**Kick-off: 24-port Cat5e unshielded patch panel**

Installers of small office networks need a passive panel that joins fixed four-pair cables to RJ45 patch cords. They wire it from behind in a crowded rack, then leave it for years. We make pressed and moulded electrical hardware. Our moulds open in a straight line only, and we have nobody to solder by hand.

**Volume and cost**
- 50,000 panels a year, at a works cost of no more than €10.

**Fit**
- One unit of a 19 inch rack to IEC 60297: fixing holes 465.1 x 31.75 mm apart, 450 mm between posts, finished height 43.65 mm at most. Panels are stacked without gaps.
- Wall cabinets are shallow: 40 mm overall depth at most.
- Mass 0.75 kg at most.

**Connections**
- 24 RJ45 ports to IEC 60603-7, good for 750 matings.
- 192 solid wires, 22 to 26 AWG (0.40 to 0.64 mm copper), punched down unstripped with common 110 or LSA tools while the panel is in the rack.
- Category 5e at 100 MHz: near-end crosstalk loss 43 dB, far-end 35.1 dB, return loss 20 dB, all minimum.
- Power over Ethernet at 57 V; 1.5 A in any one path.

**Loads**
- 150 N from the punch-down tool at any wire position.
- 75 N pull on a latched cord; 30 N push on a plug.
- Cable pull must stay off the wire joints. Installers carry 2.5 mm cable ties.

**Use**
- Dry indoor rooms. Any plastic must be rated V-0.
- A writing space of at least 12 x 6 mm for each port, and a colour key in sight of the person punching down.

# The design

**What decides the design**

The hardest load is the punch-down tool: 150 N forward, anywhere along a panel held only at its ends, 465 mm apart. A pull on a cord also acts forward, with 75 N; a plug pushes back with 30 N. Each wire's path must carry 1.5 A. Crosstalk will be settled by the circuit between plug and wire.

**1. Finding room for 192 wires**

At a wire pitch of 3.81 mm, one row would be 192 x 3.81 = 732 mm long, and the rack gives 450. Two rows need 366 mm, so the rear carries two rows of twelve blocks, each block serving one port.

The blocks could stand on a board lying flat behind the ports, but the tool would then come from above, where the next panel sits. I set the board parallel to the front, so the wires are punched from the rear. The depth is 0.5 mm of port face, 18 mm to the board, 1.6 mm of board and 15 mm of block: 35.1 mm.

**2. Two modules of twelve ports**

Twenty-four separate jacks would need 24 housings and 24 small boards. The cost aim speaks against that. Two twelve-port housings from one mould, and two boards, do the same work.

Ports sit at 16.6 mm pitch. Four equal covers, at 108.5 mm pitch, close the rear. If ports and covers shared a centre, both cover screws near a module's middle would land behind ports. I move the ports 4.55 mm outward. One of these screws then falls between two ports, in a housing boss, and the other goes into a nut pressed in the board. The price is a left and a right board.

**3. A plate folded against the punch**

With the tool 13.5 mm from mid-span, where a port opening begins, the moment is 150 x 219 x 246.1 / 465.1 = 17.4 N·m. The port openings leave only 21.7 mm of the plate's height. A flat steel plate would have to be 5.9 mm thick to stay under 140 MPa, and the panel would weigh about 0.91 kg. That breaks the mass limit.

Instead, 1.5 mm DC01 steel is folded into a channel with flanges 17 mm deep. Its section at an opening has I of about 2,330 mm⁴, which gives 17,400 x 11.3 / 2,330 = 84 MPa and about 0.64 mm of sag. With the tool at the outermost wire, the ear beside the flange's end sees 142 N x 10.55 mm / 13.6 mm³ = 110 MPa. Both figures leave out twist. The wires lie 14.3 mm off the plate's middle, so the nearer screw of the ear takes 142 x (0.5 + 14.3 / 31.75) = 135 N. If only half the ear's height bears that, it sees 135 x 10.55 / 6.8 = 209 MPa, which is over the 140 MPa.

The flanges are 444 mm long and pass between the posts.

**4. Support under the board**

Held only by screws 66.4 mm apart, the board would sag 150 x 66.4³ / (48 x 20,000 x 12.4) = 3.7 mm under the tool. The housing therefore has ribs above and below every port, 16.6 mm apart, which take the blow to the plate.

The housing sits behind the plate, so a pull on a cord presses it against the steel and does not load its screws. The latch catches behind two shoulders 2.4 mm thick. If one takes all 75 N, its side root sees 75 / (2.4 x 2.4) = 13 MPa in shear, where PC-ABS yields at about 30 MPa.

**5. Springs in the ports**

Eight contacts at 1.02 mm pitch cannot be soldered in one row: 0.8 mm holes would leave 0.22 mm between them. Alternate legs stand 2.5 mm apart in height, so holes in a row are 2.04 mm apart.

The contacts are phosphor bronze, 0.4 mm thick, 0.45 mm wide where they enter the plug and 0.7 mm in the bend. I estimate 1.3 N on a typical plug. Gold over nickel, thickest where the blade wipes, is meant to last the 750 matings without gilding the whole strip heavily.

The contacts sit in small inserts of PBT-GF30, which stand solder heat. The PC-ABS housing never meets the solder.

Twelve plugs push the board back with 12 x 8 x 1.3 x sin 28° = 59 N. Two small screws per board cut its longest free span from 108.5 to 66.4 mm.

**6. Gripping unstripped wire**

Each wire is pushed into a fork with a 0.33 mm gap, narrower than the thinnest copper. The fork is 4.0 mm across its barbs, more than the 3.81 mm pitch, so set square across the wire it would run into its neighbour. Turned 45 degrees, it leaves room for plastic between forks, and two corners of the gap bite the copper.

**7. Cable pull, writing and colour key**

Each cover has four loops with a 3.2 x 1.8 mm passage for a tie. Its raised middle carries the colour key. On the front, the port openings lie low, leaving nearly 12 mm of flat plate above them for 15.5 x 8 mm writing fields.

**Making it at 50,000 a year**

- Plate: progressive die, then black powder coat. Reliefs end the bends beside the ears.
- Housing and covers: PC-ABS V0, straight-opening moulds. The latch shoulders are cored from behind, and windows under the tie loops let the core through.
- Inserts: PBT-GF30 V0; comb and contact holes run along the mould's opening.
- Blocks: PC V0, tough under the tool.
- Jack contacts and forks: phosphor bronze, stamped. The fork's gap is 0.83 of the strip's thickness.
- Boards: FR4, two layers.
- Labels: die-cut PET film.
- Bought: M3 clinch standoffs, M3 board nuts, and screws M3 x 8, 2.9 x 13 and 2.2 x 9.5.

**Putting it together**

1. Press the standoffs into the plate, then coat it.
2. Screw each housing to three standoffs.
3. Press eight contacts into each insert and eight forks into each block.
4. Press the nut into each board, add twelve inserts from the front and wave-solder.
5. Add twelve blocks from the rear and solder their two rows with a nozzle. No joint is made by hand.
6. Slide the inserts into the housing and drive the small board screws.
7. Fit covers and their screws, then the labels.

**Check against the brief**

- Rack fit: met. Slots are on 465.1 x 31.75 mm, and the flanges are 444 mm long.
- Height 43.65 mm: to be tested. The bare plate is 43.3 mm high and the coat may add 0.075 mm a side: 43.3 + 2 x 0.075 = 43.45 mm, 0.2 mm under the limit. A plate of 43.5 mm would reach the limit with the same coat and leave nothing for scatter in the folding. Every batch must be gauged. The housings are 39.6 mm wide, which leaves 0.35 mm a side between the bare flanges, and the boards in them 36 mm.
- Depth 40 mm: met, 35.1 mm.
- Mass 0.75 kg: met, about 0.65 kg.
- 24 ports, 192 wires: met in number. Plug fit is to be gauged, and 750 matings are to be tested.
- Wire range and tools: to be tested. 22 AWG takes the fork's beams to about their elastic limit, which leaves no reserve for scatter. Slimmer beams or a harder strip must be settled before the fork's die is ordered.
- Category 5e: to be tested. The boards' tracks, which decide crosstalk and return loss, are not drawn here. Their lengths will be corrected on first articles.
- Power: to be tested for insulation and warming. The contact's slope carries 1.5 / (0.45 x 0.4) = 8.3 A/mm².
- 150 N punch: open. Plate stress is 110 MPa at most before twist, but a rough sum with it gives 209 MPa in the ear. The ear must be stiffened beside the flange's end, or a closer sum that counts the screws' clamping must clear it, before the plate's die is made; the whole panel is then to be tested.
- 75 N pull: 13 MPa in the latch shoulder; to be tested. 30 N push: the housing's M3 screws sit about 17 mm above the plug's middle, so the push also pries on them, most of all at an end port; to be tested.
- Contact force: I estimate 1.0 N on the smallest plug, with little to spare; to be tested.
- Cable ties: a 2.5 mm tie passes; the loops' strength is to be tested.
- Writing space: met, 15.5 x 8 mm. Colour key: each cover has a label for it; its print is not drawn here.
- V-0: met by the moulding grades; the label film is to be confirmed.
- Straight-opening moulds, no hand soldering: met.
- €10: not costed; to be done before the moulds are ordered. One housing mould, one cover mould and sparing gold serve it.

design.py (build123d, millimetres) builds the pieces and their assembly, and ends with product, the parts list, where each made piece names the folder of its shop programs. Its other words: joins: how the copies of a body hold; order: each copy with the way it comes from, and how far; stands: false if it is held, hung or bolted down; mounted: what a wall, door or bench holds; yearly: how many are made in a year; spec: the ratings, loads, sizes and flows of such a product; tools: tool points with their payload.

FILE: design.py
"""24-port Cat5e UTP patch panel, 19 inch, 1U.

Pieces are drawn as seen from the rear: x along the panel, y up, z rearward from the plate's front face.
"""
from math import cos, radians, sin, tan

from build123d import *


WALL, DRAFT, INSIDE_R = 1.6, 0.5, 0.6  # of the mouldings
STEP = 0.2  # where two parts of a mould meet
MODULE = 108.5  # pitch of the four rear covers
SCREW_X = 49.7  # from the middle of a cover

# Plate; its ears are IEC 60297 / EIA-310, 19 inch 1U
PANEL_L, CORNER_R = 482.6, 4
PANEL_H = 43.3  # 43.45 over the powder, 0.2 under the standard's 43.65, so that panels stack
RACK_X, RACK_Y, SLOT_L, SLOT_W = 465.1, 31.75, 11, 7
FLANGE_L = 444  # passes between the rack's posts
SHEET, BEND_R, FLANGE_D = 1.5, 1, 17
RELIEF_W, RELIEF_D, PUNCH_R, NOSE_PLAY = 2, 3.5, 0.8, 0.3

# Ports: IEC 60603-7, RJ45 8P8C, latch down; the cavity's roof lies on y = 0
PORTS, PORT_PITCH, PIN_PITCH = 12, 16.6, 1.02
JACK_W, JACK_H = 12, 6.95  # at the mouth; the draft makes them 11.85 x 6.8 at the plug's stop
LATCH_W, LATCH_Y, TAB_W, TAB_Y = 6.3, -8.5, 4.06, -10.9
FACE_Z = -0.5
SHOULDER_Z, STOP_Z = FACE_Z + 2.4, FACE_Z + 8.55  # the latch's catch, and the plug's stop

# Jack housing
NOSE_L, NOSE_H, NOSE_Y, NOSE_BEVEL, SEAM_W, SEAM_D = PORTS * PORT_PITCH, 21, -3.5, 0.3, 0.7, 0.5
HOUSING_L, HOUSING_W, EDGE_BREAK = 207.6, 39.6, 0.6
FLOOR_Z, BOARD_Z = SHEET + WALL, 18
TUBE_WALL, RIB, RIB_GAP = 1.5, 1.5, 2.8
CHAMBER_W, CHAMBER_BEVEL, LATCH_ROOM = 8.6, 3.2, 6.6  # rooms for the contacts' bends and the plug's latch
PLAY_X, PLAY_Y, LEAD_IN = 0.2, 0.1, 0.5  # of an insert in its pocket
ROOF_PLAY = 0.02  # at a pocket's front end, where the plug's lift lays the insert against the roof
BOSS_W, BOSS_L, PILOT_D = 5.8, 7, 2.35
HOLD_X, HOLD_W, HOLD_PILOT = 4 * PORT_PITCH, 4.8, 1.8  # bosses of two screws that hold the board against the plugs' push
MOUNT_PITCH, MOUNT_Y, SLEEVE_W, SLEEVE_Z = 5 * PORT_PITCH, 13.3, 7.4, 12.5  # three sleeves are screwed to the plate
SLEEVE_BORES = (5, 4.5, 5)  # the middle one places the housing

# Blind M3 standoffs in the plate, short under a housing and tall under a board; an M3 broaching nut in the board
M3, CLINCH_D, STANDOFF_L, SHORT_THREAD, TALL_THREAD = 3, 4.2, 8, 4, 6.5
NUT_D, NUT_H = 5.6, 1.5

# Contact insert
INSERT_W, INSERT_TOP, INSERT_BOTTOM, CHEEK = 10.2, 8.6, -4.5, 0.9
BAR_Y, BAR_Z, HOLE_W, HOLE_H, HOLE_FLARE = 3.5, BOARD_Z - 2.5, 0.81, 0.43, 0.25
COMB_W, COMB_FLARE, COMB_H, COMB_TOP = 0.58, 0.1, 1.1, 0.2
COMB_Z, COMB_BACK = STOP_Z + 0.2, STOP_Z + 2.2

# Stamped hairpin contacts, narrow in the plug's slots and wide where they bend
# Preloaded on the comb, each presses 1.3 N on a latched plug: 1.0 on the smallest, 1.6 on the largest pushed home
STRIP_T, STRIP_W, SPRING_W, NECK_Y, NECK_H = 0.4, 0.45, 0.7, 0.3, 0.6
BARB, COLLAR_W, COLLAR_L, TAIL_OUT, POINT_W, POINT_L = 0.1, 1.1, 0.6, 1.3, 0.25, 0.45
LEG_LOW, LEG_HIGH, SLOPE = 4.9, 7.4, 28
BEND_Z, TIP_Z, TIP_Y = SHOULDER_Z + 1, 9.7, -2.4
COMB_FLOOR = TIP_Y - STRIP_T / 2 * cos(radians(SLOPE))  # the tips press on it
SLOPE_SIDE = [(POINT_W / 2, TIP_Y), (STRIP_W / 2, TIP_Y + POINT_L * sin(radians(SLOPE))), (STRIP_W / 2, NECK_Y), (SPRING_W / 2, NECK_Y + NECK_H)]

# Board
BOARD_L, BOARD_W, BOARD_T = 2 * MODULE - 1, 36, 1.6
JACK_DRILL, IDC_DRILL, SCREW_HOLE, HOLD_HOLE = 0.8, 1.05, 3.4, 2.6
REAR_Z = BOARD_Z + BOARD_T
RIM_Z = REAR_Z - 0.3  # the housing's rim stays under the covers, so that the screws clamp the board

# IDC block for 110 and LSA tools; z from the board's rear face
BLOCK_PITCH, ROW_Y, IDC_PITCH, FORK_ANGLE = 31.2, 14.3, 3.81, 45
BLOCK_L, BLOCK_W, BLOCK_BEVEL = BLOCK_PITCH - 0.1, 5.5, 0.6
LEDGE_W = 1.5  # level with the wire's floor: the anvil of a 110 knife
BLOCK_H, TOOTH_H, BLOCK_FLOOR = 13.8, 1.2, 1.2
TOOTH_W, TOOTH_L, TOOTH_R, TOOTH_Y, NIB_W = 2.2, 4.4, 0.9, 2.55, 1.2
POCKET_W, POCKET_L, GROOVE_W, GROOVE_L = 1.8, 3, 0.7, 4.13
WIRE_SLOT, LEAD_W, LEAD_H = 0.7, 1.5, 1.2  # the slot grips the wire's insulation
WIRE_FLOOR, TAIL_HOLE = 10.8, 1

# IDC contact, z from its shoulder. It stands at 45 degrees, so two opposite corners of its gap bite the wire: 26 to 22 AWG
# spreads the tapered beams 0.14 to 0.28, within their spring, and is gripped with 6 to 13 N.
FORK_T, FORK_W, FORK_TIP_W = 0.4, 3.8, 3
FORK_H, FORK_BASE, GAP_W, GAP_Z, MOUTH_W, MOUTH_H = 12.1, 1.4, 0.33, 8.9, 1.6, 1
EYE_R, EYE_ROOT, EYE_W, EYE_Z = 0.25, 0.55, 1.3, 8  # the relief that lets the beams spring
TAIL_W, TAIL_L = 0.7, BLOCK_FLOOR + BOARD_T + TAIL_OUT
FORK_SIDE = [(TAIL_W / 2 - BARB, -TAIL_L), (TAIL_W / 2, POINT_L - TAIL_L), (TAIL_W / 2, 0),
             (FORK_W / 2, 0), (FORK_W / 2 + BARB, FORK_BASE - BARB), (FORK_W / 2, FORK_BASE), (FORK_TIP_W / 2, FORK_H)]
FORK_GAP = [(MOUTH_W / 2, FORK_H), (GAP_W / 2, FORK_H - MOUTH_H), (GAP_W / 2, EYE_Z)]
FORK_EYE = [(GAP_W / 2, GAP_Z), (EYE_W / 2, EYE_Z), (EYE_ROOT / 2, FORK_BASE)]

# Rear cover; z from the board's rear face
COVER_L, COVER_W, COVER_R, PLATFORM_W = MODULE - 0.3, 41.6, 0.6, 22.2
DECK_H, PLATFORM_H = 6, 8
WINDOW_L, WINDOW_W, WINDOW_Y = 3 * BLOCK_PITCH + 0.7, 7.6, 15.1
WELL_D, WELL_WALL, SEAT_H = 6.4, 1.2, 3.2
FOOT_D, TAIL_ROOM_W, TAIL_ROOM_H = 7.6, 17.6, 2
LOOP_L, LOOP_W, LOOP_H, LOOP_R, LOOP_X, LOOP_Y = 7.6, 3.4, 3.4, 2.5, 50.2, 6.3
TIE_W, TIE_H = 3.2, 1.8  # passage for a 2.5 mm cable tie

# Labels and screws
FILM = 0.15
LABEL_L, LABEL_W, LABEL_R, NOTCH_D, NOTCH_X = 90.5, 20.8, 0.5, 5.2, 45.8
FIELD_L, FIELD_W, FIELD_Y = 15.5, 8, 12.3
HEAD_H, HEAD_R, CROSS_L, CROSS_W, CROSS_D = 2.4, 1.3, 3, 0.7, 1.6
TAPPING, MACHINE = (5.5, 2.9, 13, 0.6, 2.3), (5.6, M3, 8, 2.3, 0.35)  # head, shank, length, tip and point, the shanks
HOLDING = (4.2, 2.2, 9.5, 0.4, 1.8, 1.8)  # likewise, and the height of a head that is small enough to clear the copper

# Places in a twelve-port module, from its middle; its hand is -1 on the left and 1 on the right.
# The ports lie further out than the covers, so the boards are handed; one housing serves both sides.
HANDS = {"left": -1, "right": 1}
COVERS = (-MODULE / 2, MODULE / 2)
SCREWS = [cover + side * SCREW_X for cover in COVERS for side in (-1, 1)]
STANDOFF_X, NUT_X, GROUP_X, END_X = SCREWS  # from the panel's middle outward; the outer two lie on the housing's bosses
JACKS = [(k - (PORTS - 1) / 2) * PORT_PITCH for k in range(PORTS)]  # from the housing's middle
MOUNTS = [(k * MOUNT_PITCH, MOUNT_Y) for k in (-1, 0, 1)]
HOLDS = [(k * HOLD_X, 0) for k in (-1, 1)]
PINS = [((k - 3.5) * PIN_PITCH, (LEG_LOW, LEG_HIGH)[k % 2]) for k in range(8)]  # pins 8 to 1
FORKS = [(k - 3.5) * IDC_PITCH for k in range(8)]
BLOCKS = [(cover + k * BLOCK_PITCH, side * ROW_Y) for cover in COVERS for k in (-1, 0, 1) for side in (-1, 1)]

# Standoffs, from the plate's middle
SHORT_STANDOFFS = [(hand * (MODULE + GROUP_X) + x, y) for hand in HANDS.values() for x, y in MOUNTS]
TALL_STANDOFFS = [(hand * (MODULE + STANDOFF_X), 0) for hand in HANDS.values()]


def ports(hand):
    return [hand * GROUP_X + x for x in JACKS]


def bend_radius(leg):
    """Of the bend that leads a contact's straight leg, at this height, into the common slope."""
    slope = radians(SLOPE)
    return (leg - TIP_Y - (TIP_Z - BEND_Z) * tan(slope)) / (1 + 1 / cos(slope) - tan(slope))


def leg_side(end):
    """The edge of a contact's straight leg: its pointed tail, the barb in the insert's bar, and the collar that it is pressed in by."""
    tail, edge, point = STRIP_W / 2, SPRING_W / 2, REAR_Z + TAIL_OUT
    return [(POINT_W / 2, point), (tail, point - POINT_L), (tail, BOARD_Z), (edge, BOARD_Z - COLLAR_L), (edge + BARB, BAR_Z + COLLAR_L + BARB),
            (edge, BAR_Z + COLLAR_L), (edge, BAR_Z), (COLLAR_W / 2, BAR_Z), (COLLAR_W / 2, BAR_Z - COLLAR_L), (edge, BAR_Z - COLLAR_L), (edge, end)]


def both_sides(half):
    """An outline from its right half."""
    return half + [(-x, *rest) for x, *rest in reversed(half)]


def drafted(width, y0, y1, z0, z1, radius=0):
    """A block that has these sizes at z0 and narrows toward z1; the radius rounds all edges but those at z0."""
    with BuildPart() as block:
        with BuildSketch(Plane.XY.offset(z0)), Locations((0, (y0 + y1) / 2)):
            Rectangle(width, y1 - y0)
        extrude(amount=z1 - z0)
        draft(block.faces().filter_by(Axis.Z, reverse=True), Plane((0, 0, z0), z_dir=(0, 0, z1 - z0)), DRAFT)
        if radius:
            fillet(block.edges().filter_by(lambda edge: abs(edge.center().Z - z0) > radius), radius)
    return block.part


def tapered(diameter, z0, z1):
    """A pin that has this diameter at z0 and narrows toward z1."""
    with BuildPart() as pin:
        with BuildSketch(Plane.XY.offset(z0)):
            Circle(diameter / 2)
        extrude(amount=z1 - z0)
        draft(pin.faces().filter_by(GeomType.CYLINDER), Plane((0, 0, z0), z_dir=(0, 0, z1 - z0)), DRAFT)
    return pin.part


def make_plate():
    with BuildPart() as plate:
        with BuildSketch():
            RectangleRounded(PANEL_L, PANEL_H, CORNER_R)
            with GridLocations(0, PANEL_H, 1, 2):
                RectangleRounded(FLANGE_L + 2 * RELIEF_W, 2 * RELIEF_D, PUNCH_R, mode=Mode.SUBTRACT)
            with GridLocations(RACK_X, RACK_Y, 2, 2):
                SlotOverall(SLOT_L, SLOT_W, mode=Mode.SUBTRACT)
        extrude(amount=SHEET)
        with BuildSketch(Plane.YZ):  # the channel
            with Locations((0, FLANGE_D)):
                RectangleRounded(PANEL_H, 2 * FLANGE_D, BEND_R + SHEET)
                RectangleRounded(PANEL_H - 2 * SHEET, 2 * (FLANGE_D - SHEET), BEND_R, mode=Mode.SUBTRACT)
            Rectangle(PANEL_H, 2 * FLANGE_D, mode=Mode.INTERSECT)
        extrude(amount=FLANGE_L / 2, both=True)
        with BuildSketch(), Locations([(hand * (MODULE + GROUP_X), NOSE_Y) for hand in HANDS.values()]):
            RectangleRounded(NOSE_L + 2 * NOSE_PLAY, NOSE_H + 2 * NOSE_PLAY, PUNCH_R)
        extrude(amount=SHEET, mode=Mode.SUBTRACT)
        with BuildSketch(), Locations(SHORT_STANDOFFS + TALL_STANDOFFS):
            Circle(CLINCH_D / 2)
        extrude(amount=SHEET, mode=Mode.SUBTRACT)
    return plate.part


def plug_room():
    """The stepped mouth and the cavity of a port."""
    with BuildPart() as room:
        with BuildSketch(Plane.XY.offset(FACE_Z)), Locations((0, -JACK_H / 2)):
            Rectangle(LATCH_W, -LATCH_Y - JACK_H / 2, align=(Align.CENTER, Align.MAX))
            Rectangle(TAB_W, -TAB_Y - JACK_H / 2, align=(Align.CENTER, Align.MAX))
        extrude(amount=SHOULDER_Z - FACE_Z)
        add(drafted(JACK_W, -JACK_H, 0, FACE_Z, STOP_Z))
    return room.part


def board_room():
    """What is cut from the housing's end walls and ribs for the board, and for the forks' tails under it."""
    with BuildPart() as room:
        add(drafted(HOUSING_L + 2 * WALL, WALL - HOUSING_W / 2 + STEP / 2, HOUSING_W / 2 - WALL - STEP / 2, RIM_Z, BOARD_Z))
        with GridLocations(0, 2 * ROW_Y, 1, 2):
            add(drafted(HOUSING_L + WALL, -RIB_GAP / 2, RIB_GAP / 2, BOARD_Z, BOARD_Z - TAIL_ROOM_H))
    return room.part


def standoff_rooms():
    """The sleeves' bores; they end above the standoffs, so that the screws clamp the housing to the plate."""
    return [Pos(*at) * tapered(bore, SHEET, STANDOFF_L + 2 * STEP) for at, bore in zip(MOUNTS, SLEEVE_BORES)]


def make_jack_housing():
    inside, mid_wall = HOUSING_W / 2 - WALL, (HOUSING_W - WALL) / 2
    width, bottom, top = INSERT_W + 2 * PLAY_X, INSERT_BOTTOM - PLAY_Y, INSERT_TOP + PLAY_Y
    each_port = [(x, 0) for x in JACKS]
    bosses = [(k * (END_X - GROUP_X), 0) for k in (-1, 0, 1)]  # each side uses the middle one and its outer one
    with BuildPart() as tube:  # the walls round a port, and a rib that carries the board under the punch-down tool
        add(drafted(JACK_W + 2 * TUBE_WALL, -JACK_H - TUBE_WALL, TUBE_WALL, SHEET, STOP_Z + TUBE_WALL))
        add(drafted(width + 2 * TUBE_WALL, bottom - TUBE_WALL, top + TUBE_WALL, SHEET, BOARD_Z))
        add(drafted(LATCH_ROOM + 2 * TUBE_WALL, TAB_Y - WALL, 0, SHEET, BOARD_Z))
        add(drafted(RIB, -mid_wall, mid_wall, SHEET, BOARD_Z))
    with BuildPart() as port:  # rooms for the plug, the insert, the contacts and the latch
        add(drafted(CHAMBER_W, bottom / 2, INSERT_TOP - STEP, STOP_Z, SHOULDER_Z))
        chamfer(port.edges().group_by(Axis.Z)[0].sort_by(Axis.Y)[-1], CHAMBER_BEVEL)
        add(plug_room())
        add(drafted(width, bottom, top, BOARD_Z, COMB_BACK))
        add(drafted(width, bottom, INSERT_TOP + ROOF_PLAY, BOARD_Z, STOP_Z))
        add(drafted(LATCH_ROOM, TAB_Y - STEP, bottom / 2, BOARD_Z, SHOULDER_Z))
        with BuildSketch(Plane.XY.offset(BOARD_Z)), Locations((0, (bottom + top) / 2)):  # the pocket's lead-in
            Rectangle(width + 2 * LEAD_IN, top - bottom + 2 * LEAD_IN)
        extrude(amount=-3 * LEAD_IN, taper=30)
    with BuildPart() as housing:
        add(drafted(HOUSING_L, -HOUSING_W / 2, HOUSING_W / 2, RIM_Z, SHEET))
        chamfer(housing.edges().filter_by(Axis.X).group_by(Axis.Z)[0], EDGE_BREAK)
        add(drafted(HOUSING_L - 2 * WALL, -inside, inside, RIM_Z, FLOOR_Z, INSIDE_R), mode=Mode.SUBTRACT)
        with BuildSketch(Plane.XY.offset(SHEET)), Locations((0, NOSE_Y)):  # the nose, cored from behind
            RectangleRounded(NOSE_L, NOSE_H, PUNCH_R)
        extrude(amount=FACE_Z - SHEET)
        chamfer(housing.edges().group_by(Axis.Z)[0], NOSE_BEVEL)
        with BuildSketch(Plane.XY.offset(SHEET)), Locations((0, NOSE_Y)):
            Rectangle(NOSE_L - PORT_PITCH, NOSE_H - 2 * (SHEET - FACE_Z))
        extrude(amount=WALL, mode=Mode.SUBTRACT)
        with BuildSketch(Plane.XY.offset(FACE_Z)), GridLocations(PORT_PITCH, 0, PORTS - 1, 1):
            Rectangle(SEAM_W, HOUSING_W)
        extrude(amount=SEAM_D, mode=Mode.SUBTRACT)
        with Locations(each_port):
            add(tube.part)
        with Locations(bosses):
            add(drafted(BOSS_L, -BOSS_W / 2, BOSS_W / 2, SHEET, BOARD_Z))
            add(tapered(PILOT_D, BOARD_Z, FLOOR_Z), mode=Mode.SUBTRACT)
        with Locations(HOLDS):
            add(drafted(BOSS_L, -HOLD_W / 2, HOLD_W / 2, SHEET, BOARD_Z))
            add(tapered(HOLD_PILOT, BOARD_Z, FLOOR_Z), mode=Mode.SUBTRACT)
        with Locations(MOUNTS):  # sleeves, each tied to the wall by a rib
            add(drafted(SLEEVE_W, -SLEEVE_W / 2, SLEEVE_W / 2, SHEET, SLEEVE_Z))
            add(drafted(2 * RIB, 0, mid_wall - MOUNT_Y, SHEET, SLEEVE_Z))
            add(tapered(SCREW_HOLE, SLEEVE_Z, SHEET), mode=Mode.SUBTRACT)
        with Locations(each_port):
            add(port.part, mode=Mode.SUBTRACT)
        add([board_room(), *standoff_rooms()], mode=Mode.SUBTRACT)
    return housing.part


def nut_room():
    """The open back of an insert, between its cheeks: the board's nut and its screw stand free in it."""
    return drafted(INSERT_W - 2 * CHEEK, 2 * INSERT_BOTTOM, BAR_Y, BOARD_Z, COMB_BACK)


def make_contact_insert():
    with BuildPart() as slot:  # guides a contact's tip
        with BuildSketch(Plane.XZ.offset(-COMB_TOP)):
            Polygon(*both_sides([(COMB_W / 2 + COMB_FLARE, COMB_Z), (COMB_W / 2, COMB_Z + LEAD_IN), (COMB_W / 2, COMB_BACK)]), align=None)
        extrude(amount=COMB_TOP - COMB_FLOOR)
    with BuildPart() as hole:  # grips a contact's leg
        with BuildSketch(Plane.YZ):
            Polygon(*both_sides([(HOLE_H / 2 + HOLE_FLARE, BAR_Z), (HOLE_H / 2, BAR_Z + LEAD_IN), (HOLE_H / 2, BOARD_Z)]), align=None)
        extrude(amount=HOLE_W / 2, both=True)
    with BuildPart() as insert:  # a bar and a comb between two cheeks
        add(drafted(INSERT_W, INSERT_BOTTOM, INSERT_TOP, BOARD_Z, COMB_Z))
        chamfer(insert.edges().group_by(Axis.Z)[0], LEAD_IN / 2)
        add(drafted(INSERT_W - 2 * CHEEK, BAR_Y - 2 * STEP, 2 * INSERT_TOP, COMB_Z, BAR_Z), mode=Mode.SUBTRACT)
        add(nut_room(), mode=Mode.SUBTRACT)
        with Locations([(x, 0) for x, _ in PINS]):
            add(slot.part, mode=Mode.SUBTRACT)
        add(drafted(7 * PIN_PITCH + COMB_W, COMB_FLOOR + COMB_H, COMB_TOP, COMB_Z, COMB_BACK), mode=Mode.SUBTRACT)  # the window over the teeth
        with Locations(PINS):
            add(hole.part, mode=Mode.SUBTRACT)
    return insert.part


def make_jack_contact(leg):
    bend = bend_radius(leg)
    y, z = leg - bend, BEND_Z + bend
    with BuildPart() as contact:
        with BuildLine(Plane.YZ):
            CenterArc((y, z), bend, 0, SLOPE - 180)
            Line((y - bend * cos(radians(SLOPE)), z - bend * sin(radians(SLOPE))), (TIP_Y, TIP_Z))
        with BuildSketch(Plane.XY.offset(z)), Locations((0, leg)):
            Rectangle(COLLAR_W, STRIP_T)
        sweep()
        with BuildSketch():  # trimmed to its widths
            Polygon(*both_sides([(POINT_W / 2, TIP_Y - STRIP_T), *SLOPE_SIDE, (SPRING_W / 2, INSERT_TOP)]), align=None)
        extrude(amount=BAR_Z, mode=Mode.INTERSECT)
        with BuildSketch(Plane.XZ.offset(-leg)):
            Polygon(*both_sides(leg_side(z)), align=None)
        extrude(amount=STRIP_T / 2, both=True)
    return contact.part


def board_holes(hand):
    """Place and diameter of the holes for the screws and the nut."""
    return [(hand * x, CLINCH_D if x == NUT_X else SCREW_HOLE) for x in SCREWS] + [(hand * GROUP_X + x, HOLD_HOLE) for x, _ in HOLDS]


def make_board(hand):
    with BuildPart() as board:
        with BuildSketch():
            Rectangle(BOARD_L, BOARD_W)
            for x, diameter in board_holes(hand):
                with Locations((x, 0)):
                    Circle(diameter / 2, mode=Mode.SUBTRACT)
            with Locations([(port + x, y) for port in ports(hand) for x, y in PINS]):
                Circle(JACK_DRILL / 2, mode=Mode.SUBTRACT)
            with Locations([(x + fork, y) for x, y in BLOCKS for fork in FORKS]):
                Circle(IDC_DRILL / 2, mode=Mode.SUBTRACT)
        extrude(amount=BOARD_T)
    return board.part

def make_idc_block():
    top = BLOCK_H + TOOTH_H
    with BuildPart() as pocket:  # room for the tool's blade, grooves for the fork, the wire's slot, the tail's hole
        add(drafted(POCKET_W, -POCKET_L / 2, POCKET_L / 2, top, BLOCK_FLOOR))
        add(drafted(GROOVE_L, -GROOVE_W / 2, GROOVE_W / 2, top, BLOCK_FLOOR), rotation=(0, 0, FORK_ANGLE))
        with BuildSketch(Plane.XZ):
            Polygon(*both_sides([(WIRE_SLOT / 2, WIRE_FLOOR), (WIRE_SLOT / 2, BLOCK_H - LEAD_H), (LEAD_W / 2, BLOCK_H), (LEAD_W / 2, top)]), align=None)
        extrude(amount=BLOCK_W, both=True)
        Cylinder(TAIL_HOLE / 2, 2 * BLOCK_FLOOR)
    with BuildPart() as block:
        add(drafted(BLOCK_L, -BLOCK_W / 2, BLOCK_W / 2, 0, BLOCK_H))
        chamfer(block.edges().group_by(Axis.Z)[-1].sort_by(Axis.Y)[0], BLOCK_BEVEL)
        add(drafted(BLOCK_L, 0, BLOCK_W / 2 + LEDGE_W, 0, WIRE_FLOOR))
        with BuildSketch(Plane.XY.offset(BLOCK_H - LEAD_H)) as teeth:  # the high teeth, which split the pairs
            with Locations((0, TOOTH_Y)), GridLocations(2 * IDC_PITCH, 0, 4, 1):
                Rectangle(TOOTH_W, TOOTH_L, align=(Align.CENTER, Align.MAX))
            fillet(teeth.vertices().group_by(Axis.Y)[0], TOOTH_R)
            with GridLocations(2 * IDC_PITCH, 0, 2, 1):
                Rectangle(NIB_W, 2 * TOOTH_Y)
        extrude(amount=LEAD_H + TOOTH_H)
        with Locations([(x, 0) for x in FORKS]):
            add(pocket.part, mode=Mode.SUBTRACT)
    return block.part


def make_idc_contact():
    with BuildPart() as fork:
        with BuildSketch(Plane.XZ):
            Polygon(*both_sides(FORK_SIDE + FORK_GAP), align=None)
            eye = Polygon(*both_sides(FORK_EYE), align=None, mode=Mode.PRIVATE)
            add(eye.face().fillet_2d(EYE_R, eye.vertices().group_by(Axis.Y)[0]), mode=Mode.SUBTRACT)
        extrude(amount=FORK_T / 2, both=True)
    return fork.part


def tie_room():
    """The passage under a loop, and the window that it is moulded through."""
    return drafted(TIE_W, -(LOOP_W + STEP) / 2, (LOOP_W + STEP) / 2, PLATFORM_H - WALL, PLATFORM_H + TIE_H)


def make_rear_cover():
    inside = PLATFORM_W / 2 - WALL
    with BuildPart() as boss:  # the wall of a screw's well, joined to the end wall, and its foot on the board
        with BuildSketch(Plane.XY.offset(SEAT_H - WALL)):
            Circle(WELL_D / 2 + WELL_WALL)
            Rectangle(WELL_D, WELL_D + 2 * WELL_WALL, align=(Align.MIN, Align.CENTER))
            with Locations((WELL_D / 2 + WELL_WALL / 2, 0)):
                Rectangle(COVER_W, COVER_W, align=(Align.MIN, Align.CENTER), mode=Mode.SUBTRACT)
        extrude(amount=PLATFORM_H - SEAT_H)
        draft(boss.faces().filter_by(lambda face: abs(face.normal_at().Z) < 0.1), -Plane.XY.offset(PLATFORM_H - WALL), DRAFT)
        add(tapered(FOOT_D, SEAT_H - WALL, 0))
    with BuildPart() as loop:
        add(drafted(LOOP_L, -LOOP_W / 2, LOOP_W / 2, PLATFORM_H, PLATFORM_H + LOOP_H))
        fillet(loop.edges().group_by(Axis.Z)[-1].sort_by(Axis.X)[0], LOOP_R)
    with BuildPart() as cover:
        add(drafted(COVER_L, -COVER_W / 2, COVER_W / 2, 0, DECK_H))
        fillet(cover.edges().group_by(Axis.Z)[-1].filter_by(Axis.X), COVER_R)
        add(drafted(COVER_L, -PLATFORM_W / 2, PLATFORM_W / 2, 0, PLATFORM_H))
        add(drafted(COVER_L - 2 * WALL, -inside, inside, 0, PLATFORM_H - WALL, INSIDE_R), mode=Mode.SUBTRACT)
        with GridLocations(0, 2 * WINDOW_Y, 1, 2):
            add(drafted(COVER_L - 2 * WALL, -WINDOW_W / 2, WINDOW_W / 2, 0, DECK_H - WALL), mode=Mode.SUBTRACT)
            add(drafted(WINDOW_L, -WINDOW_W / 2, WINDOW_W / 2, 0, DECK_H), mode=Mode.SUBTRACT)
        Box(COVER_L, TAIL_ROOM_W, 2 * TAIL_ROOM_H, mode=Mode.SUBTRACT)  # clears the soldered tails
        with PolarLocations(SCREW_X, 2):
            add(boss.part)
        with PolarLocations(LOOP_X, 2), GridLocations(0, 2 * LOOP_Y, 1, 2):
            add(loop.part)
        with GridLocations(2 * LOOP_X, 2 * LOOP_Y, 2, 2):
            add(tie_room(), mode=Mode.SUBTRACT)
        with PolarLocations(SCREW_X, 2):
            add(tapered(WELL_D, PLATFORM_H, SEAT_H), mode=Mode.SUBTRACT)
            add(tapered(SCREW_HOLE, 0, SEAT_H), mode=Mode.SUBTRACT)
    return cover.part


def make_wiring_label():
    with BuildPart() as label:
        with BuildSketch():
            RectangleRounded(LABEL_L, LABEL_W, LABEL_R)
            with GridLocations(2 * NOTCH_X, 0, 2, 1):
                Circle(NOTCH_D / 2, mode=Mode.SUBTRACT)
        extrude(amount=FILM)
    return label.part


def make_port_label():
    with BuildPart() as label:
        with BuildSketch():
            RectangleRounded(FIELD_L, FIELD_W, LABEL_R)
        extrude(amount=FILM)
    return label.part


def make_standoff(length, thread):
    with BuildPart() as standoff:  # its hexagonal head, 4.8 across, is sunk in the sheet and left off
        with BuildSketch():
            Circle(CLINCH_D / 2)
        extrude(amount=length)
        with Locations((0, 0, length)):
            Hole(M3 / 2, thread)
    return standoff.part


def make_nut():
    with BuildPart() as nut:  # its flange bears on z = 0; the knurl, 4.7 across, that cuts into the board is left off
        for diameter, way in ((NUT_D, -1), (CLINCH_D, 1)):
            with BuildSketch():
                Circle(diameter / 2)
                Circle(M3 / 2, mode=Mode.SUBTRACT)
            extrude(amount=way * NUT_H)
    return nut.part


def make_screw(head, shank, length, tip, point, height=HEAD_H):
    size = height / HEAD_H
    with BuildPart() as screw:
        with BuildSketch(Plane.XZ) as section:
            Polygon((0, -length), (tip / 2, -length), (shank / 2, point - length), (shank / 2, 0),
                    (head / 2, 0), (head / 2, height), (0, height), align=None)
            fillet(section.vertices().group_by(Axis.X)[-1].sort_by(Axis.Y)[-1], size * HEAD_R)
        revolve(axis=Axis.Z)
        for plane in (Plane.XZ, Plane.YZ):  # cross recess
            with BuildSketch(plane):
                Polygon(*both_sides([(CROSS_W / 2, height - size * CROSS_D), (size * CROSS_L / 2, height)]), align=None)
            extrude(amount=CROSS_W / 2, both=True, mode=Mode.SUBTRACT)
    return screw.part


if __name__ == "__main__":
    panel = Plane(origin=(0, 0, PANEL_L / 2), x_dir=(0, 0, 1), z_dir=(0, -1, 0)).location
    modules = {hand: panel * Pos(hand * MODULE, 0) for hand in HANDS.values()}
    housings = [module * Pos(hand * GROUP_X, 0) for hand, module in modules.items()]
    jacks = [housing * Pos(x, 0) for housing in housings for x in JACKS]
    blocks = [module * Pos(x, y, REAR_Z) * Rot(Z=180 * (y < 0)) for module in modules.values() for x, y in BLOCKS]
    covers = [module * Pos(x, 0, REAR_Z) for module in modules.values() for x in COVERS]
    inner_seats, outer_seats = ([module * Pos(hand * x, 0, REAR_Z + SEAT_H) for hand, module in modules.items() for x in places]
                                for places in (SCREWS[:2], SCREWS[2:]))
    sleeves = [panel * Pos(x, y, SLEEVE_Z) for x, y in SHORT_STANDOFFS]
    housing, insert, low, high = make_jack_housing(), make_contact_insert(), make_jack_contact(LEG_LOW), make_jack_contact(LEG_HIGH)
    block, fork, cover = make_idc_block(), make_idc_contact(), make_rear_cover()
    short, tall, nut = make_standoff(STANDOFF_L, SHORT_THREAD), make_standoff(BOARD_Z, TALL_THREAD), make_nut()
    screw, machine_screw, board_screw = make_screw(*TAPPING), make_screw(*MACHINE), make_screw(*HOLDING)
    wiring_label, port_label = make_wiring_label(), make_port_label()
    assembly = Compound(children=[
        panel * make_plate(),  # Plate-1
        *[panel * Pos(x, y) * short for x, y in SHORT_STANDOFFS],  # Short standoff
        *[panel * Pos(x, y) * tall for x, y in TALL_STANDOFFS],  # Tall standoff
        *[at * housing for at in housings],  # Jack housing
        modules[-1] * Pos(Z=BOARD_Z) * make_board(-1),  # Board left-1
        modules[1] * Pos(Z=BOARD_Z) * make_board(1),  # Board right-1
        *[module * Pos(hand * NUT_X, 0, BOARD_Z) * nut for hand, module in modules.items()],  # Board nut
        *[at * insert for at in jacks],  # Contact insert
        *[at * Pos(x, 0) * low for at in jacks for x, _ in PINS[0::2]],  # Jack contact low
        *[at * Pos(x, 0) * high for at in jacks for x, _ in PINS[1::2]],  # Jack contact high
        *[at * block for at in blocks],  # IDC block
        *[at * Pos(x, 0, BLOCK_FLOOR) * Rot(Z=FORK_ANGLE) * fork for at in blocks for x in FORKS],  # IDC contact
        *[at * cover for at in covers],  # Rear cover
        *[at * screw for at in outer_seats],  # Screw
        *[at * machine_screw for at in inner_seats + sleeves],  # Machine screw
        *[at * Pos(x, y, REAR_Z) * board_screw for at in housings for x, y in HOLDS],  # Board screw
        *[at * Pos(Z=PLATFORM_H) * wiring_label for at in covers],  # Wiring label
        *[at * Pos(0, FIELD_Y, -FILM) * port_label for at in jacks],  # Port label
    ])

FRONT, REAR = [0, 1, 0], [0, -1, 0]


def on_end(x, y, z):
    return [-y, -z, PANEL_L / 2 + x]


def copies(name, count, group=0):
    """The names in one of the like groups of a piece's copies."""
    return [f"{name}-{group * count + k + 1}" for k in range(count)]


def contacts(count, group):
    return copies("Jack contact low", count // 2, group) + copies("Jack contact high", count // 2, group)


def board_steps(m, side):
    """The inserts go on one by one, stand in a jig, and are wave-soldered; a nozzle then solders the two rows of blocks, well clear of them."""
    jacks, blocks = [], []
    for k in range(m * PORTS, (m + 1) * PORTS):
        jacks += [{"group": f"jack {k + 1}", "steps": [{"put": copies("Contact insert", 1, k)}, {"put": contacts(8, k), "from": FRONT, "travel": 14}]},
                  {"put": [f"@jack {k + 1}"], "from": FRONT, "travel": 6}]
        blocks += [{"group": f"block {k + 1}", "steps": [{"put": copies("IDC block", 1, k)}, {"put": copies("IDC contact", 8, k), "from": REAR, "travel": 19}]},
                   {"put": [f"@block {k + 1}"], "from": REAR, "travel": 5}]
    return [{"put": [f"Board {side}-1"]}, {"put": copies("Board nut", 1, m), "from": FRONT, "travel": 5}, *jacks, *blocks]


def threaded(name, material, finish, grams, start, end):
    """A bought piece with an M3 thread inside."""
    return {"bought": name, "material": material, "finish": finish, "grams": grams,
            "threads": [{"male": False, "d": M3, "pitch": 0.5, "from": [0, 0, start], "to": [0, 0, end]}]}


product = {
    "name": "24-port Cat5e UTP patch panel, 19 inch 1U",
    "yearly": 50000,
    "pieces": {
        "Plate": {"folder": "plate", "material": "steel DC01", "finish": "black paint"},  # powder over phosphate
        # the standoffs are pressed in flush before the powder, which hides their heads
        "Short standoff": threaded("blind clinch standoff BSO-M3-8, steel", "zinc steel", "black paint", 0.7, STANDOFF_L, STANDOFF_L - SHORT_THREAD),
        "Tall standoff": threaded("blind clinch standoff BSO-M3-18, steel", "zinc steel", "black paint", 1.6, BOARD_Z, BOARD_Z - TALL_THREAD),
        "Jack housing": {"folder": "jack_housing", "material": "PC-ABS V0", "finish": "black plastic"},
        # the boards' black is their solder mask
        **{f"Board {side}": {"folder": f"board_{side}", "material": "FR4", "finish": "black plastic"} for side in HANDS},
        "Board nut": threaded("broaching nut M3 for circuit boards, stainless", "stainless steel 303", "stainless steel", 0.3, NUT_H, -NUT_H),
        "Contact insert": {"folder": "contact_insert", "material": "PBT-GF30 V0", "finish": "black plastic"},
        "Jack contact low": {"folder": "jack_contact_low", "material": "phosphor bronze", "finish": "gold"},
        "Jack contact high": {"folder": "jack_contact_high", "material": "phosphor bronze", "finish": "gold"},
        "IDC block": {"folder": "idc_block", "material": "PC V0", "finish": "white plastic"},
        "IDC contact": {"folder": "idc_contact", "material": "phosphor bronze", "finish": "tin"},
        "Rear cover": {"folder": "rear_cover", "material": "PC-ABS V0", "finish": "black plastic"},
        "Wiring label": {"folder": "wiring_label", "material": "PET", "finish": "#cfd2e6 plastic"},
        "Port label": {"folder": "port_label", "material": "PET", "finish": "white plastic"},
        "Screw": {"bought": "TAPPING 2.9x13", "finish": "blackened steel"},
        "Board screw": {"bought": "TAPPING 2.2x9.5", "finish": "zinc steel"},
        "Machine screw": {"bought": "ISO7045 M3x8", "finish": "blackened steel"}},
    "joins": [
        *[[standoff, "Plate-1", "press"] for standoff in copies("Short standoff", 6) + copies("Tall standoff", 2)],
        *[[f"Board nut-{m + 1}", f"Board {side}-1", "press"] for m, side in enumerate(HANDS)],
        # barbs hold contacts and forks until they are soldered
        *[[contact, f"Contact insert-{k + 1}", "press"] for k in range(2 * PORTS) for contact in contacts(8, k)],
        *[[fork, f"IDC block-{k + 1}", "press"] for k in range(2 * PORTS) for fork in copies("IDC contact", 8, k)],
        *[[tail, f"Board {side}-1", "solder"] for m, side in enumerate(HANDS) for tail in contacts(8 * PORTS, m) + copies("IDC contact", 8 * PORTS, m)],
        # the labels are self-adhesive
        *[[label, cover, "glue"] for label, cover in zip(copies("Wiring label", 4), copies("Rear cover", 4))],
        *[[label, "Plate-1", "glue"] for label in copies("Port label", 2 * PORTS)]],
    "order": [
        {"put": ["Plate-1"]},
        {"put": copies("Short standoff", 6) + copies("Tall standoff", 2), "from": FRONT, "travel": 20},
        {"put": copies("Jack housing", 2), "from": REAR, "travel": 20},
        {"put": copies("Machine screw", 10)[4:], "from": REAR, "travel": 20},
        *[step for m, side in enumerate(HANDS) for step in (
            {"group": f"{side} board", "steps": board_steps(m, side)},
            {"put": [f"@{side} board"], "from": REAR, "travel": 18})],
        {"put": copies("Board screw", 4), "from": REAR, "travel": 20},
        {"put": copies("Rear cover", 4), "from": REAR, "travel": 17},
        {"put": copies("Machine screw", 4) + copies("Screw", 4), "from": REAR, "travel": 20},
        {"put": copies("Wiring label", 4), "from": REAR, "travel": 10},
        # twelve writing fields go on at once, from one transfer tape
        *[{"put": copies("Port label", PORTS, m), "from": FRONT, "travel": 5} for m in range(2)]],
    "stands": False,
    "mounted": ["Plate-1"],  # by four M6 screws and cage nuts
    "spec": {
        "size": [PANEL_L, PANEL_H, None], "grams": 650, "watts": 0,
        "amps": {"Jack contact low-1": 1.5, "Jack contact high-1": 1.5, "IDC contact-1": 1.5},
        "mates": [["Plate-1", "rack 19 1U"], ["Jack housing-1", "RJ45 jack"]],
        "swap": {"pull": FRONT, "grip": "Plate-1", "tools": True},  # on its cables' slack; the wires are punched down anew
        "loads": [{"on": "Jack housing-2", "newtons": 75, "way": FRONT,  # a pull on a latched cord
                   "at": on_end(MODULE + ports(1)[0] + TAB_W / 2, (LATCH_Y + TAB_Y) / 2, SHOULDER_Z)},
                  {"on": "IDC block-12", "newtons": 150, "way": FRONT,  # the punch-down tool, at mid-span
                   "at": on_end(BLOCKS[-1][0] - MODULE, ROW_Y, REAR_Z + BLOCK_H)},
                  {"on": "Jack housing-1", "newtons": 30, "way": REAR,  # a plug pushed home
                   "at": on_end(ports(-1)[-1] - MODULE + INSERT_W / 2, INSERT_BOTTOM - 1, STOP_Z)}]},
}
